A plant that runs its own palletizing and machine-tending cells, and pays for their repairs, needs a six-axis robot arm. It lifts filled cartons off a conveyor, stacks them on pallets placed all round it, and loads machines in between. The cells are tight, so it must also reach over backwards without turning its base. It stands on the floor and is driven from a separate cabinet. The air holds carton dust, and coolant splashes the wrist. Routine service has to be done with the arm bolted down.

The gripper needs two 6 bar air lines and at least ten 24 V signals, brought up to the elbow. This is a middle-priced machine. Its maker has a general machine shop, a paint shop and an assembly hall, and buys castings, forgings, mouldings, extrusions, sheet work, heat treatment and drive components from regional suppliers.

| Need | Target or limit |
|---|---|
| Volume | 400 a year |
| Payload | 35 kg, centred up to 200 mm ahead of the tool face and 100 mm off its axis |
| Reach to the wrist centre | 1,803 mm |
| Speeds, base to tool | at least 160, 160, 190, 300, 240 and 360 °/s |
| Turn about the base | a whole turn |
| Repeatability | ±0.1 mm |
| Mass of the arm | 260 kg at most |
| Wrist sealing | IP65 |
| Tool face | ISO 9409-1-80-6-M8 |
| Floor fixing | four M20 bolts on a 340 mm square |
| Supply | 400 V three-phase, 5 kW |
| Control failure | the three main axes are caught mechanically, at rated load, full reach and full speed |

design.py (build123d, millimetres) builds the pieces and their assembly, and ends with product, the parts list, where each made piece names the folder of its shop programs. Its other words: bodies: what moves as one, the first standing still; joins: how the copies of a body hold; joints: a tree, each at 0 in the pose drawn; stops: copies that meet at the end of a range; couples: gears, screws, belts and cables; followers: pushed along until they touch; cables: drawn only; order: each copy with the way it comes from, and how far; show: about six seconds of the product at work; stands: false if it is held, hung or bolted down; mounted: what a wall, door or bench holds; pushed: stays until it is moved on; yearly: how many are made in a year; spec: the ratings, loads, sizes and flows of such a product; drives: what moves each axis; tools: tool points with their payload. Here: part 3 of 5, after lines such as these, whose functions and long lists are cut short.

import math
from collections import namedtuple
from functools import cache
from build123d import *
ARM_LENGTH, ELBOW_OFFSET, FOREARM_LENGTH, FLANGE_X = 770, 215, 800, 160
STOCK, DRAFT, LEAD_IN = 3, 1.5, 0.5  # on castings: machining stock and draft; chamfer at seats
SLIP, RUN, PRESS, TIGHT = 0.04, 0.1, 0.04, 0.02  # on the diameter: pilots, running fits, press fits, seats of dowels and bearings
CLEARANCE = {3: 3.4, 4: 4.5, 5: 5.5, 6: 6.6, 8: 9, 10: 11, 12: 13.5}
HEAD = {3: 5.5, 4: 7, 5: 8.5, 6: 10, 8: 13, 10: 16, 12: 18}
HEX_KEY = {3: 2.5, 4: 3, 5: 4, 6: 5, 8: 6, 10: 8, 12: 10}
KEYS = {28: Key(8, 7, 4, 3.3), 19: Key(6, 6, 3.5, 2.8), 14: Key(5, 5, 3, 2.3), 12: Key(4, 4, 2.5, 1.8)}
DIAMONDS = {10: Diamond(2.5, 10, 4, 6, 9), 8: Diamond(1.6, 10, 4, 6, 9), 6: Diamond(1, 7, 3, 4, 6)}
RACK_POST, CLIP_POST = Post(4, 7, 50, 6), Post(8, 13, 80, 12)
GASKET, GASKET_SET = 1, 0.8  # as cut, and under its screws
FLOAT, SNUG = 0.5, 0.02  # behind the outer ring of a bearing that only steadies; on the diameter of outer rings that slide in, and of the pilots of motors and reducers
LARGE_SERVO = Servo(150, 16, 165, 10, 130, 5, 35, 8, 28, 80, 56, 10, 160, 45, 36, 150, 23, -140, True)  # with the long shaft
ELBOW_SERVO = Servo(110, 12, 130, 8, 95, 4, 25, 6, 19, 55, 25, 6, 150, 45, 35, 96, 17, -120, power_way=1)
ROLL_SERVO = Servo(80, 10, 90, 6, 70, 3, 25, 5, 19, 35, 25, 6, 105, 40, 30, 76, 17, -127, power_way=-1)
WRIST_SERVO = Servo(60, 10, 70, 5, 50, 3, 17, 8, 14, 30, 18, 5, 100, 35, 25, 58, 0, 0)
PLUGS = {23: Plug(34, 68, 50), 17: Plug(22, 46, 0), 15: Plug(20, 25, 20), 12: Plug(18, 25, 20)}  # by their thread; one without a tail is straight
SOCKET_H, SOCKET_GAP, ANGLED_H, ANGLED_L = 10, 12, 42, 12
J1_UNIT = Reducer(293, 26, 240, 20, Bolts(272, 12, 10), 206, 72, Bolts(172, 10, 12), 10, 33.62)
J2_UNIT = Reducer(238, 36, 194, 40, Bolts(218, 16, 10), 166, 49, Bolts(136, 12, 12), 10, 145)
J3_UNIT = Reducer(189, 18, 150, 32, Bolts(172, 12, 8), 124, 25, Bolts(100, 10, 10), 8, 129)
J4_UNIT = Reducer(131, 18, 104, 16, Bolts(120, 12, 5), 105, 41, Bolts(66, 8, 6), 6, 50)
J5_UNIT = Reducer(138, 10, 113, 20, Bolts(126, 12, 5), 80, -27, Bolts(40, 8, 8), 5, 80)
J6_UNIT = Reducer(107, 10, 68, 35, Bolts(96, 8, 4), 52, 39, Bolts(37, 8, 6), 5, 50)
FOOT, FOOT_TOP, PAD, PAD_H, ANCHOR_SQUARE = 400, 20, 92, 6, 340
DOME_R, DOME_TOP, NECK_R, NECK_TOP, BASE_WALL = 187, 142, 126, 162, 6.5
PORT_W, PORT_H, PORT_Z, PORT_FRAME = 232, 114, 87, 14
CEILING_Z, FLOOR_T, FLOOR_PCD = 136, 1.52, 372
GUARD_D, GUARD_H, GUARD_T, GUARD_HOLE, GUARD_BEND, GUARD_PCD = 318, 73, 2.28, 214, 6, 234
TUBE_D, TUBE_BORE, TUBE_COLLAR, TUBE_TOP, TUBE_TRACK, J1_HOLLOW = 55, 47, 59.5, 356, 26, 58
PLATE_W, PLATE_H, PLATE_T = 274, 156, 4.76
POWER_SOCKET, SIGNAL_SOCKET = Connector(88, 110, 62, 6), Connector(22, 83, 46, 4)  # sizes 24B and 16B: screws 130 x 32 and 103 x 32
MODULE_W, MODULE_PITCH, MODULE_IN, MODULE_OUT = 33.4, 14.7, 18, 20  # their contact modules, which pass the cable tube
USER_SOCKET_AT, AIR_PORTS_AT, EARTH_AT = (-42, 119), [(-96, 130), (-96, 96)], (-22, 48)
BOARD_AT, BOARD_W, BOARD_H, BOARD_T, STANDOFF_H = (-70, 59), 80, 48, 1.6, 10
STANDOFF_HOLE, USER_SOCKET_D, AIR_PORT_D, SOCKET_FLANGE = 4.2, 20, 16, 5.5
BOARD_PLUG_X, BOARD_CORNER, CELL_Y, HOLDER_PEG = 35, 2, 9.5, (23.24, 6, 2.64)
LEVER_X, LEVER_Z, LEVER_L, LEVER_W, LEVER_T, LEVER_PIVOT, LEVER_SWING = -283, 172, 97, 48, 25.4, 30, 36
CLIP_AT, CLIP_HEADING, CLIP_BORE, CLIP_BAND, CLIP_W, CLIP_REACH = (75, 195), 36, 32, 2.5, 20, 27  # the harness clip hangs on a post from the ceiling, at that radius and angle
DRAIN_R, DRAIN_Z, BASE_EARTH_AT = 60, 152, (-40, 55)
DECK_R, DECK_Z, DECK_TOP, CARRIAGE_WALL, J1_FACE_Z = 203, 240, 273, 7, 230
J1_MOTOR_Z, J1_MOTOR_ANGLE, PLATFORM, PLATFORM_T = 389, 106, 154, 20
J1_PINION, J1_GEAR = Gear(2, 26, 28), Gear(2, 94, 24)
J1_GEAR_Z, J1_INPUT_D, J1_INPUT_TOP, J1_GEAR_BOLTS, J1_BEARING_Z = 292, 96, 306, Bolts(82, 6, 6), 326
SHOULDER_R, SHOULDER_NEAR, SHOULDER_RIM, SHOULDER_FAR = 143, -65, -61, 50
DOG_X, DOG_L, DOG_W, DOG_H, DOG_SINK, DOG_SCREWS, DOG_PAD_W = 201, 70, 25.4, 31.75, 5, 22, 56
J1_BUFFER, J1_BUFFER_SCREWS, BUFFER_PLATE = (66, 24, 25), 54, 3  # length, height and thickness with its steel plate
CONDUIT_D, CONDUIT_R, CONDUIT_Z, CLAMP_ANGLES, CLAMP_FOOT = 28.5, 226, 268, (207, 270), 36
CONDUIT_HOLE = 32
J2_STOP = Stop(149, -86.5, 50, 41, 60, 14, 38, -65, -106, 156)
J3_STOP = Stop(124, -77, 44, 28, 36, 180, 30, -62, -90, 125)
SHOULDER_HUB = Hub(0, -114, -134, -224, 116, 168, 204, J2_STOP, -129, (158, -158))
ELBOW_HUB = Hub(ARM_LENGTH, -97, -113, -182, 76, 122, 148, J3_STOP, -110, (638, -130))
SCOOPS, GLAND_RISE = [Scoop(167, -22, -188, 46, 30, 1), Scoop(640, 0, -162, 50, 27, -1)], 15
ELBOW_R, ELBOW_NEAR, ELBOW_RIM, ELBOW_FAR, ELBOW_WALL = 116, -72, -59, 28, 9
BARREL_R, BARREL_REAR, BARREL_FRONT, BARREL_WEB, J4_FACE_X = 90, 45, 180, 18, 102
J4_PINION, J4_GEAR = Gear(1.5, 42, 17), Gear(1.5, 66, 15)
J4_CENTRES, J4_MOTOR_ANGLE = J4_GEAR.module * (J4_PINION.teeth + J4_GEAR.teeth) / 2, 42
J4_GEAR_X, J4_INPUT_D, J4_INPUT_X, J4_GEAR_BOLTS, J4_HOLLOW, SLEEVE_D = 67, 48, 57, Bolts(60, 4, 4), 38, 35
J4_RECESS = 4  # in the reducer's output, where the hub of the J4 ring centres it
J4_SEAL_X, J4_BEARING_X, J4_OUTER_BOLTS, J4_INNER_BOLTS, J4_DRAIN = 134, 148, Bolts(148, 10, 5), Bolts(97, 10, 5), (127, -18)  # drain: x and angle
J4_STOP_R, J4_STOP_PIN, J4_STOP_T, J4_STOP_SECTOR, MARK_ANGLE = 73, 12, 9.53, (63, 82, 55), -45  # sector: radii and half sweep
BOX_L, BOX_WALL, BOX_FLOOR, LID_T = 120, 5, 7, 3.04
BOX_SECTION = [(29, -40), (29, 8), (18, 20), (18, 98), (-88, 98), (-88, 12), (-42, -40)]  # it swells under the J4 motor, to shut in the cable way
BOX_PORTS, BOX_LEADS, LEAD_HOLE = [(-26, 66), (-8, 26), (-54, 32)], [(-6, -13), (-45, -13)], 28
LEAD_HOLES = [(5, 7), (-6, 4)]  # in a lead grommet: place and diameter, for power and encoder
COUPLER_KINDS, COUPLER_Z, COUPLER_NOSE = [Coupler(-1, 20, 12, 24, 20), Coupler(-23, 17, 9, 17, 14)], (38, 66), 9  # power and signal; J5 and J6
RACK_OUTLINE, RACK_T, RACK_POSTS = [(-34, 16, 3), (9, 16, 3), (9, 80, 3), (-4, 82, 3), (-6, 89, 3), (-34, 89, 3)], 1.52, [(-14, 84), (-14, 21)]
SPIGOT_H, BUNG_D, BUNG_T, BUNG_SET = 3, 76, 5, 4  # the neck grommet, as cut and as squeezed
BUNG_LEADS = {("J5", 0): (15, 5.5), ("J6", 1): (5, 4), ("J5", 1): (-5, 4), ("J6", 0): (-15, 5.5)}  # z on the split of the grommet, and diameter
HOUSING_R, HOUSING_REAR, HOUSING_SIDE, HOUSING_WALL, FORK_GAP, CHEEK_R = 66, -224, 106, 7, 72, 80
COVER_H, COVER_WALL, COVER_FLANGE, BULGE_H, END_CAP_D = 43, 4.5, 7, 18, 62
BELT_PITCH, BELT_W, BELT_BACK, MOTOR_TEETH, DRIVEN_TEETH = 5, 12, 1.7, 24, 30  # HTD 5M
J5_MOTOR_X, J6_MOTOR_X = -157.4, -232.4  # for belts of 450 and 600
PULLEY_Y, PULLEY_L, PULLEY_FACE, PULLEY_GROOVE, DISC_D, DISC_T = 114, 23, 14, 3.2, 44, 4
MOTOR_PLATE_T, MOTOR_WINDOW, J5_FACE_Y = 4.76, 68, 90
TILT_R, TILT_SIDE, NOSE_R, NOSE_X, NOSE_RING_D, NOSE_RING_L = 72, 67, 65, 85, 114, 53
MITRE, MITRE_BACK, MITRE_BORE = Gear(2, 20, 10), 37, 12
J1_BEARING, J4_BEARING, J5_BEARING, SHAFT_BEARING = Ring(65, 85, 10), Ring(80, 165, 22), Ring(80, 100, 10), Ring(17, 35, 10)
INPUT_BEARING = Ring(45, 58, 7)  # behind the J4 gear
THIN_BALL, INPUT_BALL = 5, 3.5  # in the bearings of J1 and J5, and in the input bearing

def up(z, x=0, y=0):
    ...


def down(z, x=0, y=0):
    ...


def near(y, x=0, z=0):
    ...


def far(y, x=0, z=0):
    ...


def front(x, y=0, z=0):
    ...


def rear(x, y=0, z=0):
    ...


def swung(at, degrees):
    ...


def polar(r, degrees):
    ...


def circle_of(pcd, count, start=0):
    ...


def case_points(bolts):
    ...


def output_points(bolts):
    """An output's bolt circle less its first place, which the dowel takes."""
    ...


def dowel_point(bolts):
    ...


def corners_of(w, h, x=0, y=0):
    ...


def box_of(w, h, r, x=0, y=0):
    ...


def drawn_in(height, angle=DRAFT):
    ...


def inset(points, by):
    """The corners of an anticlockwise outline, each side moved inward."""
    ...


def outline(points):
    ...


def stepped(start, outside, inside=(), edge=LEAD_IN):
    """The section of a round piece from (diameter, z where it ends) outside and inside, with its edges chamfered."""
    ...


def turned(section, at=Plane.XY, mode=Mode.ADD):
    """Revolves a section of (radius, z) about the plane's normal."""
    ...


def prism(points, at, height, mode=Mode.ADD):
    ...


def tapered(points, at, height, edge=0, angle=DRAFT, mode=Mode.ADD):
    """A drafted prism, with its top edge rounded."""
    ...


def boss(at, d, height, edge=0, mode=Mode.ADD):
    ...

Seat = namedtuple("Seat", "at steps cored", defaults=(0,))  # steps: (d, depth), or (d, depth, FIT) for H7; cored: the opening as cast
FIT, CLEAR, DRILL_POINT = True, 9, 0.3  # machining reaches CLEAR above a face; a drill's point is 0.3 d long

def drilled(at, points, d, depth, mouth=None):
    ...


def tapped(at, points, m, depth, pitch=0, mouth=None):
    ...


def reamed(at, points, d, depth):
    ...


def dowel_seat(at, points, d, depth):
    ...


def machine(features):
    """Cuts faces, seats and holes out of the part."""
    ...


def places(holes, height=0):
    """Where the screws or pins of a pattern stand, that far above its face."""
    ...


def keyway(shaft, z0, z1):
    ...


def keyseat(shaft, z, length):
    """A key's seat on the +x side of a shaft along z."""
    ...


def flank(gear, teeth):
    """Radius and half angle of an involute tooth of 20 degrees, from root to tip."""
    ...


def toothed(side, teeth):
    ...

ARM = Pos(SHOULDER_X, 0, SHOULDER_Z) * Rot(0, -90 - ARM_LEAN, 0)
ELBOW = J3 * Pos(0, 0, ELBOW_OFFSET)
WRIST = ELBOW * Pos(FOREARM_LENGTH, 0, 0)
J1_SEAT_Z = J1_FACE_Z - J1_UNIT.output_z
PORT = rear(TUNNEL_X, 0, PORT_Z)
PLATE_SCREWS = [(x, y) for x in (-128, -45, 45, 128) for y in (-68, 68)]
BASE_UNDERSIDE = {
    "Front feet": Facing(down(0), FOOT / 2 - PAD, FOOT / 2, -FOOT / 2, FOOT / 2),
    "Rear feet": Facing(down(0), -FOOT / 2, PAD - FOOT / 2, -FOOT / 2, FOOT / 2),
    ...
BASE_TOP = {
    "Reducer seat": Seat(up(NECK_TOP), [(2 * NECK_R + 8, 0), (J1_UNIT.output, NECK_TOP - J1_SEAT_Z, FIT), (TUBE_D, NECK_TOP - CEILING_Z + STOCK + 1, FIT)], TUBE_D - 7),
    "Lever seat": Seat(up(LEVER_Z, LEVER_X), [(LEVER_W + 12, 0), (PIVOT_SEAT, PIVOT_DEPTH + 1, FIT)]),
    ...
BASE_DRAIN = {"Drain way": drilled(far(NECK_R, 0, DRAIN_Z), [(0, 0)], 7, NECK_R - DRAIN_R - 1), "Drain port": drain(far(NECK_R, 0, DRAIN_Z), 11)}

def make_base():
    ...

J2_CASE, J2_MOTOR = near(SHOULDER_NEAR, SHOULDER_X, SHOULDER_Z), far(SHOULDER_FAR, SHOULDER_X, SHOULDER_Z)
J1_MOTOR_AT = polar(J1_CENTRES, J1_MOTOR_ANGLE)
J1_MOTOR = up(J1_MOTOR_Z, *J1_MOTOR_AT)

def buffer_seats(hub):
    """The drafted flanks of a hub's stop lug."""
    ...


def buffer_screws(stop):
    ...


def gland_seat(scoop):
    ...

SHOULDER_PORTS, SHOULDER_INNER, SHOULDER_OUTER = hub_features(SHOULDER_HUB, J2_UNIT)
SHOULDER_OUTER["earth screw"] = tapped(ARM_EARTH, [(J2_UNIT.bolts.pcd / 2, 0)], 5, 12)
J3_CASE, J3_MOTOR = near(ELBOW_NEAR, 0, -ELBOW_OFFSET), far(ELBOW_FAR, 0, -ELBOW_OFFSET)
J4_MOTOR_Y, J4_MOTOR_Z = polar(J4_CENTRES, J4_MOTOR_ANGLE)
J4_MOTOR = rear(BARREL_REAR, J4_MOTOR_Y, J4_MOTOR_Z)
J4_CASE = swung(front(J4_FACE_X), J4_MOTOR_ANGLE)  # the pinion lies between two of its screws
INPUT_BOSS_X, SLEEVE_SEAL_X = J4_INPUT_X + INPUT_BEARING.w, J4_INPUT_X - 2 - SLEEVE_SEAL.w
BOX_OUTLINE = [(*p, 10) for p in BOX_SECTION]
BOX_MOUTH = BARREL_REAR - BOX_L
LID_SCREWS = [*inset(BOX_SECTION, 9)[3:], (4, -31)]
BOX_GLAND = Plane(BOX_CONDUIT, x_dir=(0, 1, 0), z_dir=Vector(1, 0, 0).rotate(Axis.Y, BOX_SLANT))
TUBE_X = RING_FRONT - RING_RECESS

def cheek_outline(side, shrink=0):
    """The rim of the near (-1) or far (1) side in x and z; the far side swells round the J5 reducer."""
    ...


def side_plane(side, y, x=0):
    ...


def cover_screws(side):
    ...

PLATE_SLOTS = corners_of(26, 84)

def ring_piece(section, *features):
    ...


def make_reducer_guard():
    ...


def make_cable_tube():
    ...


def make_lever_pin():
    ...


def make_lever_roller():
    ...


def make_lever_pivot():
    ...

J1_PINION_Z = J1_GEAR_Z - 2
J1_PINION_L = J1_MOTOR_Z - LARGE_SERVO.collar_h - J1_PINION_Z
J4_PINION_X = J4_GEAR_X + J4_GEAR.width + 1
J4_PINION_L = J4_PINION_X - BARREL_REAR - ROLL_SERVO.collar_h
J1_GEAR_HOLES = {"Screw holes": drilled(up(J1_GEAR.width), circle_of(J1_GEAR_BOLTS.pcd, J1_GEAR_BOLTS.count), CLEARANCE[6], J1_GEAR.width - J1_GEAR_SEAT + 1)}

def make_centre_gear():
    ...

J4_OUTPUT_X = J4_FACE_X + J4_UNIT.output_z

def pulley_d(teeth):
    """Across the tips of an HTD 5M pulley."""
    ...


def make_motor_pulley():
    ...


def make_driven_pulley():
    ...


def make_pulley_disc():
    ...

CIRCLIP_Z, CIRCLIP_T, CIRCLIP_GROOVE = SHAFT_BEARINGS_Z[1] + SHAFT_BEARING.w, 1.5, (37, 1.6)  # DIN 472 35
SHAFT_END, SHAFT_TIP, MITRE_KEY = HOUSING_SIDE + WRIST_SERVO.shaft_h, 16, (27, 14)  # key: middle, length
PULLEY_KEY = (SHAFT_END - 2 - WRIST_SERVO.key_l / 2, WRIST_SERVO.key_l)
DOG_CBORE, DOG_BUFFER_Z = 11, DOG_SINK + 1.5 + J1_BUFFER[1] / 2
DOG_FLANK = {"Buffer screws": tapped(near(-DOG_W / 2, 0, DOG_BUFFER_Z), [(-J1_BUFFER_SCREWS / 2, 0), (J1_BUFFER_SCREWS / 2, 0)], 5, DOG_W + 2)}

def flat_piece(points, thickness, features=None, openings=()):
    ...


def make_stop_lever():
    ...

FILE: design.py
# The J4 stop lies on the bearing's outer ring, under four of its screws
J4_STOP_CBORE = 5.2
J4_STOP_HOLES = {
    "Screw holes": drilled(up(J4_STOP_T), circle_of(J4_OUTER_BOLTS.pcd, J4_OUTER_BOLTS.count)[-4:], CLEARANCE[5], J4_STOP_T + 1, (9.5, J4_STOP_CBORE)),
    "Pin": dowel_seat(up(J4_STOP_T), [(0, -J4_STOP_R)], J4_STOP_PIN, J4_STOP_T + 1),
}


def make_j4_stop():
    inner, outer, sweep = J4_STOP_SECTOR
    with BuildPart() as part:
        with BuildSketch():
            SlotArc(Edge.make_circle((inner + outer) / 2, start_angle=-90 - sweep, end_angle=-90 + sweep), outer - inner)
        extrude(amount=J4_STOP_T)
        machine(J4_STOP_HOLES)
    return part.part


# The coupler rack's x and y are the elbow's y and z
RACK_X = BARREL_REAR - BOX_FLOOR - RACK_POST.length - RACK_T


def make_coupler_rack():
    windows = [corners_of(c.t + 0.4, c.w + 4, c.y, z) for c in COUPLER_KINDS for z in COUPLER_Z]
    return flat_piece(RACK_OUTLINE, RACK_T, {"Screw holes": drilled(up(RACK_T), RACK_POSTS, CLEARANCE[4], RACK_T + 1)}, windows)


def on_plate(y, z):
    return -y, z - PORT_Z


def socket_screws(socket):
    return corners_of(32, socket.length + 20, -socket.y)


BOARD_HOLES = corners_of(BOARD_W - 8, BOARD_H - 8)
PLATE_OPENINGS = [box_of(35, socket.length - 2, 3, -socket.y) for socket in (POWER_SOCKET, SIGNAL_SOCKET)]
PLATE_HOLES = {
    "Screw holes": drilled(up(PLATE_T), PLATE_SCREWS, CLEARANCE[5], PLATE_T + 1),
    "User socket": drilled(up(PLATE_T), [on_plate(*USER_SOCKET_AT)], USER_SOCKET_D + 0.5, PLATE_T + 1),
    "Air ports": drilled(up(PLATE_T), [on_plate(*p) for p in AIR_PORTS_AT], AIR_PORT_D + 0.5, PLATE_T + 1),
}
PLATE_DRILLED = {
    "Socket screws": tapped(up(PLATE_T), socket_screws(POWER_SOCKET) + socket_screws(SIGNAL_SOCKET), 4, PLATE_T + 2),
    "Earth screw": tapped(up(PLATE_T), [on_plate(*EARTH_AT)], 5, PLATE_T + 2),
    "Standoffs": reamed(up(PLATE_T), [on_plate(BOARD_AT[0] + x, BOARD_AT[1] + y) for x, y in BOARD_HOLES], STANDOFF_HOLE, PLATE_T + 1),
}


def make_connector_plate():
    return flat_piece(box_of(PLATE_W, PLATE_H, 6), PLATE_T, PLATE_HOLES | PLATE_DRILLED, PLATE_OPENINGS)


def make_port_gasket():
    return flat_piece(box_of(PLATE_W, PLATE_H, 6), GASKET, {"Holes": drilled(up(GASKET), PLATE_SCREWS, CLEARANCE[5], 2)}, [box_of(PORT_W, PORT_H, 12)])


def make_battery_board():
    x, y, d = HOLDER_PEG
    pegs = [(side * x, row * CELL_Y - side * y) for side in (-1, 1) for row in (-1, 1)]
    return flat_piece(box_of(BOARD_W, BOARD_H, BOARD_CORNER), BOARD_T, {"Screws": drilled(up(BOARD_T), BOARD_HOLES, 3.2, 3), "Pegs": drilled(up(BOARD_T), pegs, d, 3)})


def make_base_floor():
    # It closes the base from below, between the feet
    with BuildPart() as part:
        with BuildSketch():
            Circle(DOME_R - BASE_WALL - 1)
            with PolarLocations(FLOOR_PCD / 2 - 10, 4):
                RectangleRounded(36, 120, 6)
            with PolarLocations(FLOOR_PCD / 2, 4):
                Circle(CLEARANCE[4] / 2, mode=Mode.SUBTRACT)
        extrude(amount=FLOOR_T)
    return part.part


def make_junction_lid():
    holes = {"Screws": drilled(up(LID_T), LID_SCREWS, CLEARANCE[4], LID_T + 1), "Ports": drilled(up(LID_T), BOX_PORTS, AIR_PORT_D + 0.5, LID_T + 1)}
    return flat_piece(BOX_OUTLINE, LID_T, holes)


def make_lid_gasket():
    with BuildPart() as part:
        with BuildSketch() as frame:
            add(outline(BOX_OUTLINE))
            add(outline(inset(BOX_OUTLINE, BOX_WALL)), mode=Mode.SUBTRACT)
            with Locations(LID_SCREWS):
                Circle(6.5)
            window = frame.face().inner_wires()[0]
            fillet([v for v in window.vertices() if min(math.dist((v.X, v.Y), p) for p in LID_SCREWS) < 7], 1.5)
            with Locations(LID_SCREWS):
                Circle(CLEARANCE[4] / 2, mode=Mode.SUBTRACT)
        extrude(amount=GASKET)
    return part.part


def make_neck_grommet():
    # Two halves close round the finished leads. They seal the wrist from the forearm, and keep J4's twist from the plugs
    with BuildPart() as part:
        with BuildSketch():
            Circle(BUNG_D / 2)
            Rectangle(BUNG_D, BUNG_D, align=(Align.MIN, Align.CENTER), mode=Mode.INTERSECT)
            for z, d in BUNG_LEADS.values():
                with Locations((0, z)):
                    Circle(d / 2, mode=Mode.SUBTRACT)
        extrude(amount=BUNG_T)
    return part.part


def make_motor_plate():
    # Slots let the motor slide to tension its belt
    motor = WRIST_SERVO
    rim = [(x * i, y * j, 4) for i, j, run in ((1, 1, 1), (-1, 1, -1), (-1, -1, 1), (1, -1, -1)) for x, y in [(34, 30), (22, 50)][::run]]
    with BuildPart() as part:
        with BuildSketch():
            add(outline(rim))
            Circle(motor.pilot / 2 + 0.15, mode=Mode.SUBTRACT)
            with Locations(circle_of(motor.pcd, 4, 45)):
                Circle(CLEARANCE[5] / 2, mode=Mode.SUBTRACT)
            with Locations(PLATE_SLOTS):
                SlotCenterToCenter(4, CLEARANCE[5], mode=Mode.SUBTRACT)
        extrude(amount=MOTOR_PLATE_T)
    return part.part


def make_cover_gasket(side):
    with BuildPart() as part:
        with BuildSketch():
            add(cheek_outline(side, 0.3))
            add(cheek_outline(side, COVER_WALL + 1), mode=Mode.SUBTRACT)
            with Locations(cover_screws(side)):
                Circle(8)
            add(cheek_outline(side, 0.2), mode=Mode.INTERSECT)
            with Locations(cover_screws(side)):
                Circle(CLEARANCE[4] / 2, mode=Mode.SUBTRACT)
        extrude(amount=GASKET)
    return part.part


def make_near_gasket():
    return make_cover_gasket(-1)


def make_far_gasket():
    return make_cover_gasket(1)


# ================================================================ Bought units
def threads_of(*patterns):
    """The tapped holes of a bought unit."""
    return [{"male": False, "d": h.d, "pitch": h.pitch, "from": p.position, "to": p.position - h.at.z_dir * h.depth} for h in patterns for p in places(h)]


def room_for(start, steps):
    """Cuts the running room of a round part, given as for stepped()."""
    ends = [z + 0.05 * (1 if d > following else -1) for (d, z), (following, _) in zip(steps, steps[1:] + [(0, 0)])]
    turned(stepped(start - 0.05, [(d + RUN, z) for (d, _), z in zip(steps, ends)], edge=0), mode=Mode.SUBTRACT)


def cord_of(pilot):
    return 2.5 if pilot > 120 else 2


def ring_groove(pilot, side, face=Plane.XY):
    """An O-ring's groove at the root of a pilot, in the body on that side of the face."""
    cord = cord_of(pilot)
    turned([(pilot / 2 - 0.1, 0), (pilot / 2 + 1.3 * cord, 0), (pilot / 2 + 1.3 * cord, side * 0.8 * cord), (pilot / 2 - 0.1, side * 0.8 * cord)], face, Mode.SUBTRACT)


@cache
def make_o_ring(pilot):
    with BuildPart() as part:
        Torus((pilot + cord_of(pilot)) / 2, cord_of(pilot) / 2)
    return part.part


def servo_length(s):
    return s.stator + s.brake + s.encoder


def servo_section(s, frame):
    half, notch = frame / 2, s.pcd / 2 / math.sqrt(2) - HEAD[s.screw] / 2 - 1.5
    corner = [(half, notch, 2), (notch, notch, HEAD[s.screw] / 2), (notch, half, 2)]
    return [(*[(x, y), (-y, x), (-x, -y), (y, -x)][k], r) for k in range(4) for x, y, r in corner]


def rotor_steps(s):
    """Encoder stub, brake disc, rear journal, magnets, front journal, collar."""
    disc = -s.stator - s.brake / 2
    return -servo_length(s) + 12, [(10, disc - 3), (0.55 * s.frame, disc + 3), (s.collar, 18 - s.stator), (0.5 * s.frame, -s.flange - 10), (s.collar + 3, -2), (s.collar, s.collar_h)]


def servo_key(s):
    return s.shaft_h - 2 - s.key_l / 2, s.key_l


def servo_screws(s):
    points = circle_of(s.pcd, 4, 45)
    return drilled(up(0), points, CLEARANCE[s.screw], s.flange + 0.5) if s.power else tapped(up(0), points, s.screw, s.flange)


def servo_sockets(s):
    """Plane and thread of the power and the encoder socket."""
    if not s.power:
        return [(swung(down(-servo_length(s), 0, side * SOCKET_GAP), 180), d) for side, d in ((-1, 15), (1, 12))]
    z = 18 - servo_length(s)
    encoder = Plane((0, s.cap / 2, z), x_dir=(0, 0, 1), z_dir=(0, 1, 0)) if s.encoder_aside else front(s.cap / 2, 0, z)
    upright = Plane((s.frame / 2, 0, s.power_z), x_dir=(0, 0, 1), z_dir=(1, 0, 0))
    power = (up if s.power_way > 0 else down)(s.power_z + s.power_way * ANGLED_L, s.frame / 2 + ANGLED_H) if s.power_way else upright
    return [(power, s.power), (encoder, 12)]


def servo_threads(s, z0, z1):
    return [{"male": True, "d": d, "pitch": 1, "from": at.origin, "to": at.offset(SOCKET_H).origin} for at, d in servo_sockets(s) if z0 <= at.origin.Z < z1]


def servo_shell(s, z0, z1, frame):
    """A length of a motor's case, with the sockets that stand on it."""
    prism(servo_section(s, frame), up(z0), z1 - z0)
    if s.power_way and z0 <= s.power_z < z1:
        boss(front(frame / 2 - 1, 0, s.power_z), s.power + 7, ANGLED_H + 14, 6)
        turned(stepped(-ANGLED_L, [(s.power + 2, 0)], edge=0), servo_sockets(s)[0][0])
    for at, d in servo_sockets(s):
        if z0 <= at.origin.Z < z1:
            turned(stepped(-1, [(d, SOCKET_H)], [(0, 3), (d - 4, SOCKET_H)], 0), at)


@cache
def make_stator(s):
    with BuildPart() as part:
        servo_shell(s, -s.stator, -s.flange, s.frame)
        prism([(x, y, -0.06 * s.frame) for x, y in corners_of(s.frame, s.frame)], down(0), s.flange)
        turned(stepped(-1, [(s.pilot - SNUG, s.pilot_h)]))
        if s.power:
            ring_groove(s.pilot, -1)
        room_for(*rotor_steps(s))
        machine({"Flange holes": servo_screws(s)})
    return part.part


@cache
def make_brake(s):
    with BuildPart() as part:
        servo_shell(s, -s.stator - s.brake, -s.stator, s.frame - 1)
        room_for(*rotor_steps(s))
    return part.part


@cache
def make_encoder(s):
    with BuildPart() as part:
        servo_shell(s, -servo_length(s), -s.stator - s.brake, s.cap)
        room_for(*rotor_steps(s))
    return part.part


def shaft_tap(s):
    return tapped(up(s.shaft_h), [(0, 0)], s.tip, 2.6 * s.tip)


@cache
def make_rotor(s):
    start, steps = rotor_steps(s)
    with BuildPart() as part:
        turned(stepped(start, steps + [(s.shaft - SLIP / 2, s.shaft_h)]))
        keyseat(s.shaft, *servo_key(s))
        machine({"End screw": shaft_tap(s)})
    return part.part


@cache
def make_key(shaft, length):
    """DIN 6885 A, on the +x side of its shaft."""
    key = KEYS[shaft]
    with BuildPart() as part:
        with BuildSketch(front(shaft / 2 - key.seat)):
            SlotOverall(length - RUN, key.w - SLIP / 2, rotation=90)
        extrude(amount=key.h)
    return part.part


@cache
def make_plug(thread):
    d, reach, tail = PLUGS[thread]
    if not tail:
        return ring_piece(stepped(0, [(d, SOCKET_H + 6), (d - 3, reach - 8), (d - 1, reach)], [(thread, SOCKET_H + 1), (0, reach)]))
    with BuildPart() as part:
        with BuildLine(Plane.XZ):
            FilletPolyline((0, SOCKET_H + 2), (0, reach), (tail - 6, reach), radius=min(0.85 * d, reach - SOCKET_H - 2.5))
        with BuildSketch(up(SOCKET_H + 2)):
            Circle(d / 2 - 1.5)
        sweep()
        turned(stepped(0, [(d, SOCKET_H + 2.5)], [(thread, SOCKET_H + 1), (0, SOCKET_H + 2.5)], 0))
        turned(stepped(tail - 6.5, [(d, tail)]), front(0, 0, reach))
    return part.part


def both_sides(half):
    return half + [(-x, z) for x, z in half[::-1]]


# A coupler's housings have z = 0 on the rack, toward the lid; their contacts are left out
@cache
def make_coupler_socket(c):
    """Two sprung ears hold it in the rack."""
    x, top = c.w / 2, COUPLER_NOSE
    with BuildPart() as part:
        prism(corners_of(c.w, c.t), down(top), c.socket)
        prism(both_sides([(x + 2.8, -RACK_T - 2), (x + 2.8, -RACK_T), (x, -RACK_T), (x, top - 2), (x + 1.1, top - 2), (x + 1.1, 0.5 - RACK_T), (x + 1.9, 0.5 - RACK_T), (x + 1.9, 0.1), (x + 2.6, 0.1), (x + 1.9, 4), (x + 1.9, top)]), near(2), 4)
        prism(corners_of(c.w - 2.2, c.t - 2.2), down(top), c.plug / 2, Mode.SUBTRACT)
        prism(corners_of(4.4, 2.8, 0, 4.2), near(c.t / 2), 2, Mode.SUBTRACT)
    return part.part


@cache
def make_coupler(c):
    """Its thumb latch hooks into the socket."""
    y, top = c.t / 2, COUPLER_NOSE + c.plug / 2
    with BuildPart() as part:
        prism(corners_of(c.w - 2.4, c.t - 2.4), down(top), c.plug)
        prism([(y - 2, top), (y - 2, top - 2), (y + 0.1, top - 2), (y + 0.1, 5.5), (y - 0.6, 5.5), (y + 0.1, 3), (y + 1.1, 3), (y + 1.1, top)], front(-2), 4)
    return part.part


# Each reducer: (start, steps) of its case, output and input
def input_gear_steps(s, flange_z):
    """The input gear of J2 or J3 slides onto the motor's shaft up to its collar."""
    tip = flange_z + s.shaft_h
    return flange_z + s.collar_h, [(s.shaft + 16, tip + 22)]


J2_MOTOR_Z, J3_MOTOR_Z = SHOULDER_NEAR - SHOULDER_FAR, ELBOW_NEAR - ELBOW_FAR
UNIT_BODIES = {
    J1_UNIT: dict(case=(-J1_UNIT.pilot_h, [(J1_UNIT.pilot - SNUG, 0), (J1_UNIT.flange, 26), (J1_UNIT.pilot, 58)]), output=(-J1_UNIT.pilot_h, [(J1_UNIT.output, 0), (222, 48), (J1_UNIT.output - SNUG, 72)]),
                  input=(J1_FACE_Z - J1_INPUT_TOP, [(J1_INPUT_D - SLIP, 4), (104, 12), (J1_INPUT_D, 18)]), hollow=J1_HOLLOW),
    J2_UNIT: dict(case=(-40, [(J2_UNIT.pilot - SNUG, 0), (J2_UNIT.flange, 36)]), output=(-52, [(J2_UNIT.output, -30), (178, 26), (J2_UNIT.output - SNUG, 49)]),
                  input=input_gear_steps(LARGE_SERVO, J2_MOTOR_Z), hollow=0),
    J3_UNIT: dict(case=(-32, [(J3_UNIT.pilot - SNUG, 0), (J3_UNIT.flange, 18)]), output=(-46, [(J3_UNIT.output, -24), (134, 10), (J3_UNIT.output - SNUG, 25)]),
                  input=input_gear_steps(ELBOW_SERVO, J3_MOTOR_Z), hollow=0),
    # J4's input, from the rear: journal, gear seat, shoulder, locating bearing, shank, cam. Its output: flexspline, hub with the seal's track
    J4_UNIT: dict(case=(-J4_UNIT.pilot_h, [(J4_UNIT.pilot - SNUG, 0), (J4_UNIT.flange, J4_UNIT.flange_h)]), output=(4, [(103, 22), (J4_UNIT.output, J4_UNIT.output_z + J4_RECESS)]),
                  input=(J4_INPUT_X - J4_FACE_X, [(INPUT_BEARING.bore + 0.01, INPUT_BOSS_X - J4_FACE_X), (J4_INPUT_D - SLIP / 2, J4_GEAR_X + J4_GEAR.width - J4_FACE_X), (70, -14), (90, -4), (70, 6), (100, 17)]), hollow=J4_HOLLOW),
    J5_UNIT: dict(case=(-20, [(J5_UNIT.pilot - SNUG, 0), (J5_UNIT.flange, 10), (84, 16)]), output=(-27, [(J5_UNIT.output - SNUG, -16), (94, -8), (J5_UNIT.output, -5)]),
                  input=(-4.5, [(76, 8), (17, PULLEY_Y - J5_FACE_Y), (WRIST_SERVO.shaft - SLIP / 2, SHAFT_END - J5_FACE_Y)]), hollow=0),
    J6_UNIT: dict(case=(-35, [(J6_UNIT.pilot - SNUG, 0), (J6_UNIT.flange, 10), (86, 33)]), output=(14, [(J6_UNIT.output, 19), (68, 29), (J6_UNIT.output - SNUG, 39)]),
                  input=(SHAFT_TIP - NOSE_X, [(MITRE_BORE - SLIP / 2, MITRE_BACK - NOSE_X), (17, -2), (58, 13.5)]), hollow=0),
}
HOLLOW_RING = {J1_UNIT: 140, J2_UNIT: 106, J3_UNIT: 72, J4_UNIT: 42}  # on the output face, round its openings; it keeps the grease from the screw holes
GREASE_WAYS = {J1_UNIT: (circle_of(2 * DRAIN_R, 3, -90), 12), J2_UNIT: ([(0, 0)], 40), J3_UNIT: ([(0, 0)], 30)}  # through the carriers
CASE_SINK = {J2_UNIT: 11, J3_UNIT: 8.5}  # counterbores in the flanges that show


def output_face(unit):
    return up(unit.output_z) if unit.output_z > 0 else down(unit.output_z)


def output_taps(unit):
    return tapped(output_face(unit), output_points(unit.bolts), unit.bolts.m, 14 if unit == J5_UNIT else min(3 * unit.bolts.m, 24))


def input_taps(unit):
    start, steps = UNIT_BODIES[unit]["input"]
    if unit == J5_UNIT:
        return tapped(up(steps[-1][1]), [(0, 0)], 5, 13)
    bolts, seat = (J1_GEAR_BOLTS, start) if unit == J1_UNIT else (J4_GEAR_BOLTS, steps[1][1])
    return tapped(down(seat), circle_of(bolts.pcd, bolts.count), bolts.m, 2.4 * bolts.m + 2)


def unit_part(unit, which):
    start, steps = UNIT_BODIES[unit][which]
    hollow = UNIT_BODIES[unit]["hollow"]
    turned(stepped(start, steps, [(hollow, steps[-1][1])] if hollow else (), 0.8))


def make_case(unit):
    m, sink = unit.case.m, CASE_SINK.get(unit)
    with BuildPart() as part:
        unit_part(unit, "case")
        for which in ("output", "input"):
            room_for(*UNIT_BODIES[unit][which])
        ring_groove(unit.pilot, 1)
        machine({"Bolt holes": drilled(up(unit.flange_h), case_points(unit.case), CLEARANCE[m], unit.flange_h + 0.5, sink and (HEAD[m] + 1, sink))})
    return part.part


def make_output(unit):
    with BuildPart() as part:
        unit_part(unit, "output")
        room_for(*UNIT_BODIES[unit]["input"])
        if unit == J4_UNIT:
            machine({"Pilot": Seat(output_face(unit).offset(J4_RECESS), [(J4_BEARING.bore, J4_RECESS, FIT)])})
        if unit in HOLLOW_RING:
            ring_groove(HOLLOW_RING[unit], -1, output_face(unit))
        if unit in GREASE_WAYS:
            machine({"Grease ways": drilled(output_face(unit), *GREASE_WAYS[unit], unit.output_z - UNIT_BODIES[unit]["output"][0] + 1)})
        if unit == J1_UNIT:
            turned(stepped(unit.output_z - 5.05, [(TUBE_COLLAR + 2, unit.output_z)], edge=0), mode=Mode.SUBTRACT)
        machine({"Screws": output_taps(unit), "Dowel": drilled(output_face(unit), dowel_point(unit.bolts), unit.dowel + SLIP, unit.dowel + 5)})
    return part.part


def make_input(unit):
    with BuildPart() as part:
        unit_part(unit, "input")
        if unit == J6_UNIT:
            keyseat(MITRE_BORE, MITRE_KEY[0] - NOSE_X, MITRE_KEY[1])
        else:
            machine({"Screws": input_taps(unit)})
        if unit == J5_UNIT:
            keyseat(WRIST_SERVO.shaft, PULLEY_KEY[0] - J5_FACE_Y, PULLEY_KEY[1])
    return part.part


INPUT_WEB = 8


def make_input_gear(s):
    """In the motor's frame; its teeth run inside the reducer."""
    start, [(d, end)] = input_gear_steps(s, 0)
    web = s.shaft_h + 1
    with BuildPart() as part:
        turned(stepped(start, [(d, end)], [(s.shaft, web), (CLEARANCE[s.tip], web + INPUT_WEB), (HEAD[s.tip] + 2, end)]))
        keyway(s.shaft, start, web)
    return part.part


MITRE_SCREW = Plane((0, 17, MITRE_BACK - 6), x_dir=(1, 0, 0), z_dir=(0, 1, 0))
MITRE_TAP = tapped(MITRE_SCREW, [(0, 0)], 5, 11.5)


def make_mitre_gear():
    """The apex of its cones is the origin."""
    pitch_r, lean = MITRE.module * MITRE.teeth / 2, math.sqrt(0.5)
    back = 2 * pitch_r
    # The back cone's teeth, seen from the apex on the plane z = 1
    side = [(r * lean / (back - r * lean), half / lean - 0.1) for r, half in flank(MITRE, MITRE.teeth / lean)]
    toe, root, tip = 1 - MITRE.width * lean / pitch_r, pitch_r - 1.25 * MITRE.module * lean, pitch_r + MITRE.module * lean
    with BuildPart() as part:
        loft([up(z) * toothed([(r * z, half) for r, half in side], MITRE.teeth) for z in (10, 24)], ruled=True)
        turned([(0, toe * (back - root)), (toe * root, toe * (back - root)), (toe * (tip + 2), toe * (back - tip - 2)), (tip + 2, back - tip - 2), (17, back - 17), (0, back - 17)], mode=Mode.INTERSECT)
        turned(stepped(back - 17.5, [(34, MITRE_BACK)]))
        turned(stepped(0, [(MITRE_BORE, MITRE_BACK)], edge=0), mode=Mode.SUBTRACT)
        keyway(MITRE_BORE, 0, MITRE_BACK)
        machine({"Set screw": MITRE_TAP})
    return part.part


def make_belt(centres):
    """Round the driven pulley at the origin and the motor's at -x; teeth are drawn on the free runs."""
    big, small = pulley_d(DRIVEN_TEETH) / 2, pulley_d(MOTOR_TEETH) / 2
    lean = math.degrees(math.asin((big - small) / centres))

    def loop(grow):
        points = [(x + a, b) for x, r in ((0, big + grow), (-centres, small + grow)) for a, b in (polar(r, 90 + lean), polar(r, -90 - lean))]
        with BuildSketch() as sketch:
            with BuildLine():
                ThreePointArc(points[0], (big + grow, 0), points[1])
                Line(points[1], points[3])
                ThreePointArc(points[3], (-centres - small - grow, 0), points[2])
                Line(points[2], points[0])
            make_face()
        return sketch.sketch, points

    inner, (a, _, b, _) = loop(0)
    run = [Vector(a) + (Vector(b) - Vector(a)).normalized() * s for s in range(14, int(centres) - 12, BELT_PITCH)]
    with BuildPart() as part:
        with BuildSketch():
            add(loop(BELT_BACK)[0])
            add(inner, mode=Mode.SUBTRACT)
            with Locations([(p.X, side * (p.Y - 0.3)) for p in run for side in (-1, 1)]):
                Circle(1.5)
        extrude(amount=BELT_W)
    return part.part


# ================================================================ Standard parts
def bearing_split(b):
    return b.bore + 0.32 * (b.d - b.bore)


def make_inner_ring(b, balls=0):
    with BuildPart() as part:
        turned(stepped(0, [(bearing_split(b), b.w)], [(b.bore, b.w)]))
        if balls:
            with Locations((0, 0, b.w / 2)):
                Torus((b.bore + b.d) / 4 - 1, balls / 2)
    return part.part


def make_outer_ring(b, balls=0):
    with BuildPart() as part:
        turned(stepped(0, [(b.d, b.w)], [(bearing_split(b) + RUN, b.w)]))
        if balls:
            with Locations((0, 0, b.w / 2)):
                Torus((b.bore + b.d) / 4 - 1, (balls + RUN) / 2, mode=Mode.SUBTRACT)
    return part.part


# The crossed roller bearing of J4 is screwed on by both rings
J4_RACE_D = (J4_INNER_BOLTS.pcd + J4_OUTER_BOLTS.pcd) / 2
J4_INNER_TAPS = tapped(up(J4_BEARING.w), case_points(J4_INNER_BOLTS), 5, 16)


def make_j4_inner_ring():
    return ring_piece(stepped(0, [(J4_RACE_D, J4_BEARING.w)], [(J4_BEARING.bore, J4_BEARING.w)]), {"Screws": J4_INNER_TAPS})


def make_j4_outer_ring():
    holes = drilled(up(J4_BEARING.w), circle_of(J4_OUTER_BOLTS.pcd, J4_OUTER_BOLTS.count), CLEARANCE[5], J4_BEARING.w + 1)
    return ring_piece(stepped(0, [(J4_BEARING.d, J4_BEARING.w)], [(J4_RACE_D + RUN, J4_BEARING.w)]), {"Screws": holes})


def make_seal(s):
    """DIN 3760 AS; its lip presses on the shaft."""
    r, rim = s.bore / 2, s.d / 2
    return ring_piece([(r + 1, 0), (rim, 0, -0.4), (rim, s.w, -0.4), (rim - 1.5, s.w), (rim - 1.5, 2), (r + 2.5, 2), (r + 2.5, s.w - 1), (r + 0.8, s.w - 1), (r - 0.15, s.w - 2.5)])


def hex_socket(at, across, depth):
    prism(circle_of(across / math.cos(math.radians(30)), 6), at, -depth, Mode.SUBTRACT)


def headed(section, top, across, depth):
    with BuildPart() as part:
        turned(section)
        hex_socket(up(top), across, depth)
    return part.part


@cache
def make_screw(m, length):
    """ISO 4762."""
    return headed([(0, -length), (m / 2, -length, -0.5), (m / 2, 0), (HEAD[m] / 2, 0), (HEAD[m] / 2, m, -0.1 * m), (0, m)], m, HEX_KEY[m], 0.55 * m)


@cache
def make_sunk_screw(m, length):
    """ISO 10642."""
    return headed([(0, -length), (m / 2, -length, -0.5), (m / 2, -0.62 * m), (1.12 * m, 0), (0, 0)], 0, HEX_KEY[m - 1], 0.44 * m)


def make_button_screw(m, length):
    """ISO 7380."""
    return headed([(0, -length), (m / 2, -length, -0.5), (m / 2, 0), (0.95 * m, 0), (0.95 * m, 0.1 * m), (0.5 * m, 0.55 * m), (0, 0.55 * m)], 0.55 * m, HEX_KEY[m - 1], 0.33 * m)


def make_set_screw(m, length):
    """ISO 4026."""
    return headed([(0, -length), (m / 2, -length, -0.5), (m / 2, 0), (0, 0)], 0, m / 2, m / 2)


def make_grease_plug():
    """M10 x 1, with a captive seal under its head."""
    return headed(stepped(-8, [(10, 0), (14, 4.3)]), 4.3, 5, 5)


@cache
def make_dowel(d, length):
    """ISO 2338."""
    return ring_piece(stepped(0, [(d, length)], edge=0.6))


@cache
def make_diamond_pin(d):
    """DIN 6321 form C, with its shoulder on z = 0 and its head below. The head is relieved to two lands, which face along y."""
    pin, r = DIAMONDS[d], d / 2
    waist = pin.land / 2 + drawn_in(math.sqrt(r**2 - (pin.land / 2) ** 2), 30)
    relief = [(waist, 0), (waist - drawn_in(r, 30), -r), (d, -r), (d, r), (waist - drawn_in(r, 30), r)]
    with BuildPart() as part:
        turned([(0, -pin.head), (r - drawn_in(pin.cone, 15), -pin.head), (r, pin.cone - pin.head), (r, 0), (pin.shank / 2, 0), (pin.shank / 2, pin.shank_l, -LEAD_IN), (0, pin.shank_l)])
        for side in (0, 180):
            prism(relief, swung(down(0), side), pin.head, Mode.SUBTRACT)
    return part.part


@cache
def make_washer(d, bore, t):
    return ring_piece(stepped(0, [(d, t)], [(bore, t)], 0))


def make_circlip():
    with BuildPart() as part:
        turned(stepped(0, [(CIRCLIP_GROOVE[0], CIRCLIP_T)], [(30.5, CIRCLIP_T)], 0))
        prism(corners_of(20, 7, 15), up(0), CIRCLIP_T, Mode.SUBTRACT)
    return part.part


# A buffer is polyurethane bonded to a steel plate, which lies on z = 0
def buffer_layer(w, h, screws, z0, z1, hole):
    with BuildPart() as part:
        with BuildSketch(up(z0)):
            RectangleRounded(w, h, 2)
            with Locations(screws):
                Circle(hole / 2, mode=Mode.SUBTRACT)
        extrude(amount=z1 - z0)
    return part.part


def make_buffer(w, h, screws, length):
    return buffer_layer(w, h, screws, BUFFER_PLATE, BUFFER_PLATE + length, HEAD[5] + 0.5)


def make_buffer_plate(w, h, screws):
    return buffer_layer(w, h, screws, 0, BUFFER_PLATE, CLEARANCE[5])


J1_PAD = (*J1_BUFFER[:2], DOG_FLANK["Buffer screws"].points)
J2_PAD, J3_PAD = ((stop.w, stop.h, buffer_screws(stop)) for stop in (J2_STOP, J3_STOP))


def make_end_cap():
    return ring_piece(stepped(0, [(END_CAP_D, 8)], [(END_CAP_D - 6, 5), (0, 8)], 0.8))


def make_grommet(ways, wall=BOX_WALL, hole=CONDUIT_HOLE, collar=2.5):
    """`ways`: place along x and diameter of each lead."""
    with BuildPart() as part:
        turned(stepped(-wall - 2, [(hole + 2, -wall), (hole, 0), (hole + 6, collar)]))
        machine({k: drilled(up(collar), [(x, 0)], d, collar + wall + 2.5) for k, (x, d) in enumerate(ways)})
    return part.part


def make_harness_clip():
    """The harness runs along x; the tab lies on z = 0."""
    r = CLIP_BORE / 2 + CLIP_BAND
    with BuildPart() as part:
        turned(stepped(-CLIP_W / 2, [(2 * r, CLIP_W / 2)], [(CLIP_BORE, CLIP_W / 2)], 0), front(0, 0, r))
        prism(box_of(CLIP_W, CLIP_REACH + 8, 1, 0, -CLIP_REACH / 2 - 4), up(0), CLIP_BAND - 0.5)
        machine({"Screw hole": drilled(up(CLIP_BAND - 0.5), [(0, -CLIP_REACH)], CLEARANCE[CLIP_POST.m], CLIP_BAND)})
    return part.part


def make_fitting(thread, across, height, bore):
    """The body of a bulkhead fitting or round socket, with z = 0 on the panel."""
    with BuildPart() as part:
        turned(stepped(-16, [(thread, 0), (across - 3, height)], [(bore, height)]))
        prism(circle_of(across / math.cos(math.radians(30)), 6), up(0), 6)
        turned(stepped(0, [(bore, 6)], edge=0), mode=Mode.SUBTRACT)
    return part.part


def make_panel_nut(thread, across):
    with BuildPart() as part:
        prism(circle_of(across / math.cos(math.radians(30)), 6), up(0), 5)
        turned(stepped(0, [(thread, 5)], edge=0), mode=Mode.SUBTRACT)
    return part.part

def make_socket(socket):
    """The housing of a modular heavy-duty connector, under its protective cap."""
    with BuildPart() as part:
        prism(box_of(43, socket.length + 30, 4), up(0), SOCKET_FLANGE)
        prism(box_of(43, socket.length + 6, 6), up(0), 24)
        tapered(box_of(45, socket.length + 2, 7), up(24), socket.height - 24, 4)
        x, run = MODULE_W / 2 + RUN, socket.modules * MODULE_PITCH
        prism(both_sides([(x, 0), (x, 3.9), (x + 1, 3.9), (x + 1, 9), (x, 9), (x, MODULE_IN)]), near(run / 2), run, Mode.SUBTRACT)
        machine({"Screw holes": drilled(up(SOCKET_FLANGE), corners_of(32, socket.length + 20), CLEARANCE[4], SOCKET_FLANGE + 1)})
    return part.part


def make_module():
    """It clips into its housing from behind, by a latch at each end; the contacts are left out"""
    x, t = MODULE_W / 2, MODULE_PITCH - RUN
    with BuildPart() as part:
        prism(both_sides([(x, -MODULE_OUT), (x, -10), (x - 3, -10), (x - 3, 14), (x - 1.2, 14), (x - 1.2, -8), (x, -8), (x, 4), (x + 0.7, 4), (x, 8), (x, MODULE_IN)]), near(t / 2), t)
    return part.part


def post_tap(p):
    return tapped(up(p.length), [(0, 0)], p.m, 2.5 * p.m)


def make_post(p):
    with BuildPart() as part:
        prism(circle_of(p.across / math.cos(math.radians(30)), 6), up(0), p.length)
        turned(stepped(-p.stud, [(p.m, 0)], edge=0))
        machine({"Thread": post_tap(p)})
    return part.part


LOCK_WASHER_T, EARTH_LUG_T, EARTH_LUG_REACH, EARTH_LUG_H = 0.6, 1, 10, 10


def make_earth_lug():
    """An angled ring lug; its barrel stands at -x."""
    with BuildPart() as part:
        with BuildSketch():
            with Locations((-EARTH_LUG_REACH / 2, 0)):
                SlotCenterToCenter(EARTH_LUG_REACH, 10)
            Circle(5.3 / 2, mode=Mode.SUBTRACT)
        extrude(amount=EARTH_LUG_T)
        turned(stepped(0, [(6, EARTH_LUG_H)], [(0, 2), (4, EARTH_LUG_H)], 0), up(0, -EARTH_LUG_REACH))
    return part.part


@cache
def make_nut():
    """ISO 4032 M5."""
    with BuildPart() as part:
        prism(circle_of(8 / math.cos(math.radians(30)), 6), up(0), 4.7)
        turned([(2.5, 0), (4.7, 0, -0.6), (4.7, 4.7, -0.6), (2.5, 4.7)], mode=Mode.INTERSECT)
    return part.part


CLAMP_W, CLAMP_D, CLAMP_TAB = 20, CONDUIT_D + 8, 4


def make_conduit_clamp(foot=True):
    """The conduit runs along y; the foot reaches to -x."""
    with BuildPart() as part:
        turned(stepped(-CLAMP_W / 2, [(CLAMP_D, -4), (CLAMP_D - 3, 4), (CLAMP_D, CLAMP_W / 2)], [(CONDUIT_D, CLAMP_W / 2)]), far(0))
        reach, seat = CLAMP_FOOT if foot else 24, DECK_TOP - CONDUIT_Z
        prism(box_of(reach - 2, CLAMP_W - 2, 7, -reach / 2 - 7), up(seat), CLAMP_TAB)
        turned(stepped(-CLAMP_W / 2, [(CONDUIT_D, CLAMP_W / 2)], edge=0), far(0), Mode.SUBTRACT)
        machine({"Screw hole": drilled(up(seat + CLAMP_TAB), [(-reach, 0)], CLEARANCE[6], CLAMP_TAB + 1)})
    return part.part


# ================================================================ Where things stand
def at(*frames, turn=0):
    """Each frame within the one before; planes count by their location."""
    place = Location()
    for frame in frames:
        place *= frame.location if isinstance(frame, Plane) else frame
    return place * Rot(0, 0, turn)


def lift(z):
    return Pos(0, 0, z)


def on(frame, holes, height=0):
    return [at(frame, place) for place in places(holes, height)]


def spots(frame, points, z=0):
    return [at(frame, Pos(x, y, z)) for x, y in points]


HOME, FLIP = Location(), Rot(180, 0, 0)
PLATE_FACE, LID_FACE = PORT.offset(GASKET_SET + PLATE_T), BOX_MOUTH - GASKET_SET - LID_T
BOARD = front(PLATE_FACE.origin.X + STANDOFF_H, *BOARD_AT)
SIDES = {"J5": (1, J5_MOTOR_X), "J6": (-1, J6_MOTOR_X)}

# Gears are turned so that a tooth meets a gap
J1_GEAR_AT, J4_GEAR_AT = at(up(J1_GEAR_Z), turn=J1_MOTOR_ANGLE), at(ELBOW, front(J4_GEAR_X), turn=J4_MOTOR_ANGLE)
J1_PINION_AT = at(up(J1_PINION_Z, *J1_MOTOR_AT), turn=J1_MOTOR_ANGLE + 180 / J1_PINION.teeth)
J4_PINION_AT = at(ELBOW, rear(J4_PINION_X, J4_MOTOR_Y, J4_MOTOR_Z), turn=180 / J4_PINION.teeth - J4_MOTOR_ANGLE)
MITRES = [at(WRIST, near(0)), at(WRIST, front(0), turn=180 / MITRE.teeth)]

SERVO = {"J1": LARGE_SERVO, "J2": LARGE_SERVO, "J3": ELBOW_SERVO, "J4": ROLL_SERVO, "J5": WRIST_SERVO, "J6": WRIST_SERVO}
MOTOR = {
    "J1": at(J1_MOTOR, FLIP, turn=180),
    "J2": at(J2_MOTOR, FLIP, turn=-90),
    "J3": at(ELBOW, J3_MOTOR, FLIP, turn=90),
    "J4": at(ELBOW, J4_MOTOR, FLIP, turn=90),
    **{axis: at(WRIST, side_plane(side, HOUSING_SIDE, x)) for axis, (side, x) in SIDES.items()},
}
ROTOR = MOTOR | {"J1": at(J1_PINION_AT, lift(J1_PINION_L + LARGE_SERVO.collar_h), FLIP), "J4": at(J4_PINION_AT, lift(J4_PINION_L + ROLL_SERVO.collar_h), FLIP)}
UNIT = {"J1": J1_UNIT, "J2": J2_UNIT, "J3": J3_UNIT, "J4": J4_UNIT, "J5": J5_UNIT, "J6": J6_UNIT}
CASE = {"J1": at(down(J1_FACE_Z)), "J2": at(J2_CASE), "J3": at(ELBOW, J3_CASE), "J4": at(ELBOW, J4_CASE), "J5": at(WRIST, far(J5_FACE_Y)), "J6": at(WRIST, front(NOSE_X))}
OUTPUT = CASE | {"J2": at(ARM, near(SHOULDER_NEAR)), "J3": at(ARM, near(ELBOW_NEAR, ARM_LENGTH)), "J4": at(ELBOW, front(J4_FACE_X))}
RING, FOREARM, CROSS = at(ELBOW, front(J4_OUTPUT_X)), at(ELBOW, front(TUBE_X)), MITRES[0]
COVER = {side: at(WRIST, side_plane(side, HOUSING_SIDE + GASKET_SET)) for side in (-1, 1)}
PULLEYS = [at(WRIST, side_plane(side, PULLEY_Y, x)) for side, motor_x in SIDES.values() for x in (motor_x, 0)]
LOOP_CLAMP = Pos(82, -205, 1525) * Rot(0, -50, 0) * Rot(78, 0, 0)


def plugs(axis, which):
    return at(MOTOR[axis], servo_sockets(SERVO[axis])[which][0])


def key_at(axis):
    return at(ROTOR[axis], lift(servo_key(SERVO[axis])[0]))


def motor_screws(axis):
    return spots(at(MOTOR[axis], FLIP), circle_of(SERVO[axis].pcd, 4, 45), SERVO[axis].flange)


def case_screws(axis, height=0):
    unit = UNIT[axis]
    return spots(CASE[axis], case_points(unit.case), height or unit.flange_h - CASE_SINK.get(unit, 0))


def output_screws(axis, grip):
    return on(OUTPUT[axis], output_taps(UNIT[axis]), grip)


def output_dowel(axis, inside=0):
    """`inside`: how much of a plain pin stands in the reducer."""
    return at(OUTPUT[axis], output_face(UNIT[axis]), Pos(UNIT[axis].bolts.pcd / 2, 0, -inside))


def o_ring_at(frame, pilot, side):
    return at(frame, lift(side * 0.4 * cord_of(pilot)))


def hollow_ring_at(axis):
    return o_ring_at(at(OUTPUT[axis], output_face(UNIT[axis])), HOLLOW_RING[UNIT[axis]], -1)


def lid_port(k):
    return at(ELBOW, rear(LID_FACE, *BOX_PORTS[k]))


PANEL_PORTS = [at(PLATE_FACE, Pos(*on_plate(*p))) for p in AIR_PORTS_AT], at(PLATE_FACE, Pos(*on_plate(*USER_SOCKET_AT)))
EARTH_STUD = at(PLATE_FACE, Pos(*on_plate(*EARTH_AT), -PLATE_T), FLIP)
CONDUIT_GROMMET = at(ELBOW, BOX_GLAND)
LEAD_GROMMETS = [at(ELBOW, far(BOX_SECTION[0][0] - drawn_in(x - BOX_MOUTH + STOCK, 1.1), x, z), turn=turn) for (x, z), turn in zip(BOX_LEADS, (0, 0))]
CLIP_FOOT = at(down(CEILING_Z, *polar(*CLIP_AT)), turn=-CLIP_HEADING)
CLIP = at(CLIP_FOOT, Pos(0, CLIP_REACH, CLIP_POST.length))
GLANDS = [at(ARM, gland_seat(scoop)) for scoop in SCOOPS]
BONDS = [*on(HOME, BASE_UNDERSIDE["Earth screw"]), *on(ARM, SHOULDER_OUTER["earth screw"])]
DOG = at(down(DECK_Z + DOG_SINK, DOG_X))
J1_BUFFERS = [at(DOG, side_plane(side, DOG_W / 2).shift_origin((0, side * DOG_W / 2, DOG_BUFFER_Z))) for side in (-1, 1)]
J2_BUFFERS, J3_BUFFERS = ([at(ARM, seat) for seat in buffer_seats(hub)] for hub in (SHOULDER_HUB, ELBOW_HUB))
J4_RACE, J4_STOP = at(ELBOW, front(J4_BEARING_X)), at(ELBOW, front(J4_BEARING_X + J4_BEARING.w))
RACK = at(ELBOW, front(RACK_X))
COUPLERS = [[at(ELBOW, rear(RACK_X, c.y, z), turn=-90) for z in COUPLER_Z] for c in COUPLER_KINDS]
MODULES = [[at(PLATE_FACE, Pos(-s.y, MODULE_PITCH * (k - (s.modules - 1) / 2))) for k in range(s.modules)] for s in (POWER_SOCKET, SIGNAL_SOCKET)]

if __name__ == "__main__":
    stator, brake, encoder, rotor = make_stator, make_brake, make_encoder, make_rotor
    screw, dowel, o_ring = make_screw, make_dowel, make_o_ring
    air_port, air_nut = make_fitting(AIR_PORT_D, 22, 18, 8), make_panel_nut(AIR_PORT_D, 22)
    grease_plug, clamp, standoff = make_grease_plug(), make_conduit_clamp(), make_washer(STANDOFF_HOLE, 3, STANDOFF_H)
    motor_plate, motor_pulley, driven_pulley, disc = make_motor_plate(), make_motor_pulley(), make_driven_pulley(), make_pulley_disc()
    mitre, set_screw, taper_plug, grommet = make_mitre_gear(), make_set_screw(5, 10), make_set_screw(10, 8), make_grommet(LEAD_HOLES, hole=LEAD_HOLE)
    lock_washer, earth_lug, module, rack_post = make_washer(10, 5.3, LOCK_WASHER_T), make_earth_lug(), make_module(), make_post(RACK_POST)
    shaft_inner, shaft_outer = make_inner_ring(SHAFT_BEARING), make_outer_ring(SHAFT_BEARING)
    assembly = Compound(children=[
        HOME * make_base(),  # Base-1
        at(down(PAD_H)) * make_base_floor(),  # Base floor-1
        *[p * make_button_screw(4, 8) for p in on(HOME, BASE_UNDERSIDE["Floor screws"], FLOOR_T)],  # Floor screw
        CLIP_FOOT * make_post(CLIP_POST),  # Clip post-1
        CLIP * make_harness_clip(),  # Harness clip-1
        at(CLIP, Pos(0, -CLIP_REACH, CLIP_BAND - 0.5)) * screw(8, 16),  # Clip screw-1
        lift(NECK_TOP) * make_reducer_guard(),  # Reducer guard-1
        *[p * screw(5, 12) for p in on(HOME, BASE_TOP["Guard screws"], GUARD_T)],  # Guard screw
        lift(J1_SEAT_Z) * make_cable_tube(),  # Cable tube-1
        Pos(LEVER_X, 0, LEVER_Z) * make_stop_lever(),  # Stop lever-1
        Pos(LEVER_X + LEVER_L, 0, LEVER_Z) * make_lever_pin(),  # Lever pin-1
        Pos(LEVER_X + LEVER_L, 0, LEVER_Z) * make_lever_roller(),  # Lever roller-1
        Pos(LEVER_X, 0, LEVER_Z) * make_lever_pivot(),  # Lever pivot-1
        *[p * taper_plug for p in on(HOME, BASE_DRAIN["Drain port"])],  # J1 drain plug
        at(PORT) * make_port_gasket(),  # Port gasket-1
        at(PORT.offset(GASKET_SET)) * make_connector_plate(),  # Connector plate-1
        *[p * screw(5, 12) for p in spots(PLATE_FACE, PLATE_SCREWS)],  # Plate screw
        at(PLATE_FACE, Pos(-POWER_SOCKET.y, 0)) * make_socket(POWER_SOCKET),  # Power socket-1
        at(PLATE_FACE, Pos(-SIGNAL_SOCKET.y, 0)) * make_socket(SIGNAL_SOCKET),  # Signal socket-1
        *[p * module for p in MODULES[0]],  # Power module
        *[p * module for p in MODULES[1]],  # Signal module
        *[p * screw(4, 10) for p in spots(PLATE_FACE, PLATE_DRILLED["Socket screws"].points, SOCKET_FLANGE)],  # Socket screw
        PANEL_PORTS[1] * make_fitting(USER_SOCKET_D, 26, 18, 12),  # User socket-1
        at(PANEL_PORTS[1], lift(-PLATE_T), FLIP) * make_panel_nut(USER_SOCKET_D, 24),  # User socket nut-1
        *[p * air_port for p in PANEL_PORTS[0]],  # Air inlet
        *[at(p, lift(-PLATE_T), FLIP) * air_nut for p in PANEL_PORTS[0]],  # Air inlet nut
        at(PLATE_FACE, Pos(*on_plate(*EARTH_AT), 1)) * screw(5, 16),  # Earth screw-1
        at(PLATE_FACE, Pos(*on_plate(*EARTH_AT))) * make_washer(10, 5.3, 1),  # Earth washer-1
        *[p * lock_washer for p in (EARTH_STUD, *BONDS)],  # Earth lock washer
        *[at(p, lift(LOCK_WASHER_T)) * earth_lug for p in (EARTH_STUD, *BONDS)],  # Earth lug
        *[at(p, lift(LOCK_WASHER_T + EARTH_LUG_T)) * screw(5, 12) for p in BONDS],  # Bonding screw
        at(EARTH_STUD, lift(LOCK_WASHER_T + EARTH_LUG_T)) * make_nut(),  # Earth nut-1
        *[p * standoff for p in spots(BOARD, BOARD_HOLES, -STANDOFF_H)],  # Standoff
        at(BOARD) * make_battery_board(),  # Battery board-1
        *[p * screw(3, 6) for p in spots(BOARD, BOARD_HOLES, BOARD_T)],  # Board screw

        CASE["J1"] * make_case(J1_UNIT),  # J1 reducer case-1
        OUTPUT["J1"] * make_output(J1_UNIT),  # J1 reducer carrier-1
        at(CASE["J1"], turn=-J1_MOTOR_ANGLE) * make_input(J1_UNIT),  # J1 reducer input-1
        o_ring_at(CASE["J1"], J1_UNIT.pilot, 1) * o_ring(J1_UNIT.pilot),  # J1 reducer ring-1
        hollow_ring_at("J1") * o_ring(HOLLOW_RING[J1_UNIT]),  # J1 hollow ring-1
        *[p * screw(10, 45) for p in case_screws("J1")],  # J1 case screw
        *[p * screw(12, 40) for p in output_screws("J1", J1_SEAT_Z - CEILING_Z)],  # J1 carrier screw
        output_dowel("J1") * make_diamond_pin(J1_UNIT.dowel),  # J1 dowel-1
        J1_GEAR_AT * make_centre_gear(),  # Centre gear-1
        *[p * screw(6, 20) for p in on(J1_GEAR_AT, J1_GEAR_HOLES["Screw holes"])],  # Centre gear screw
        lift(J1_BEARING_Z) * make_inner_ring(J1_BEARING, THIN_BALL),  # J1 bearing inner-1
        lift(J1_BEARING_Z) * make_outer_ring(J1_BEARING, THIN_BALL),  # J1 bearing outer-1
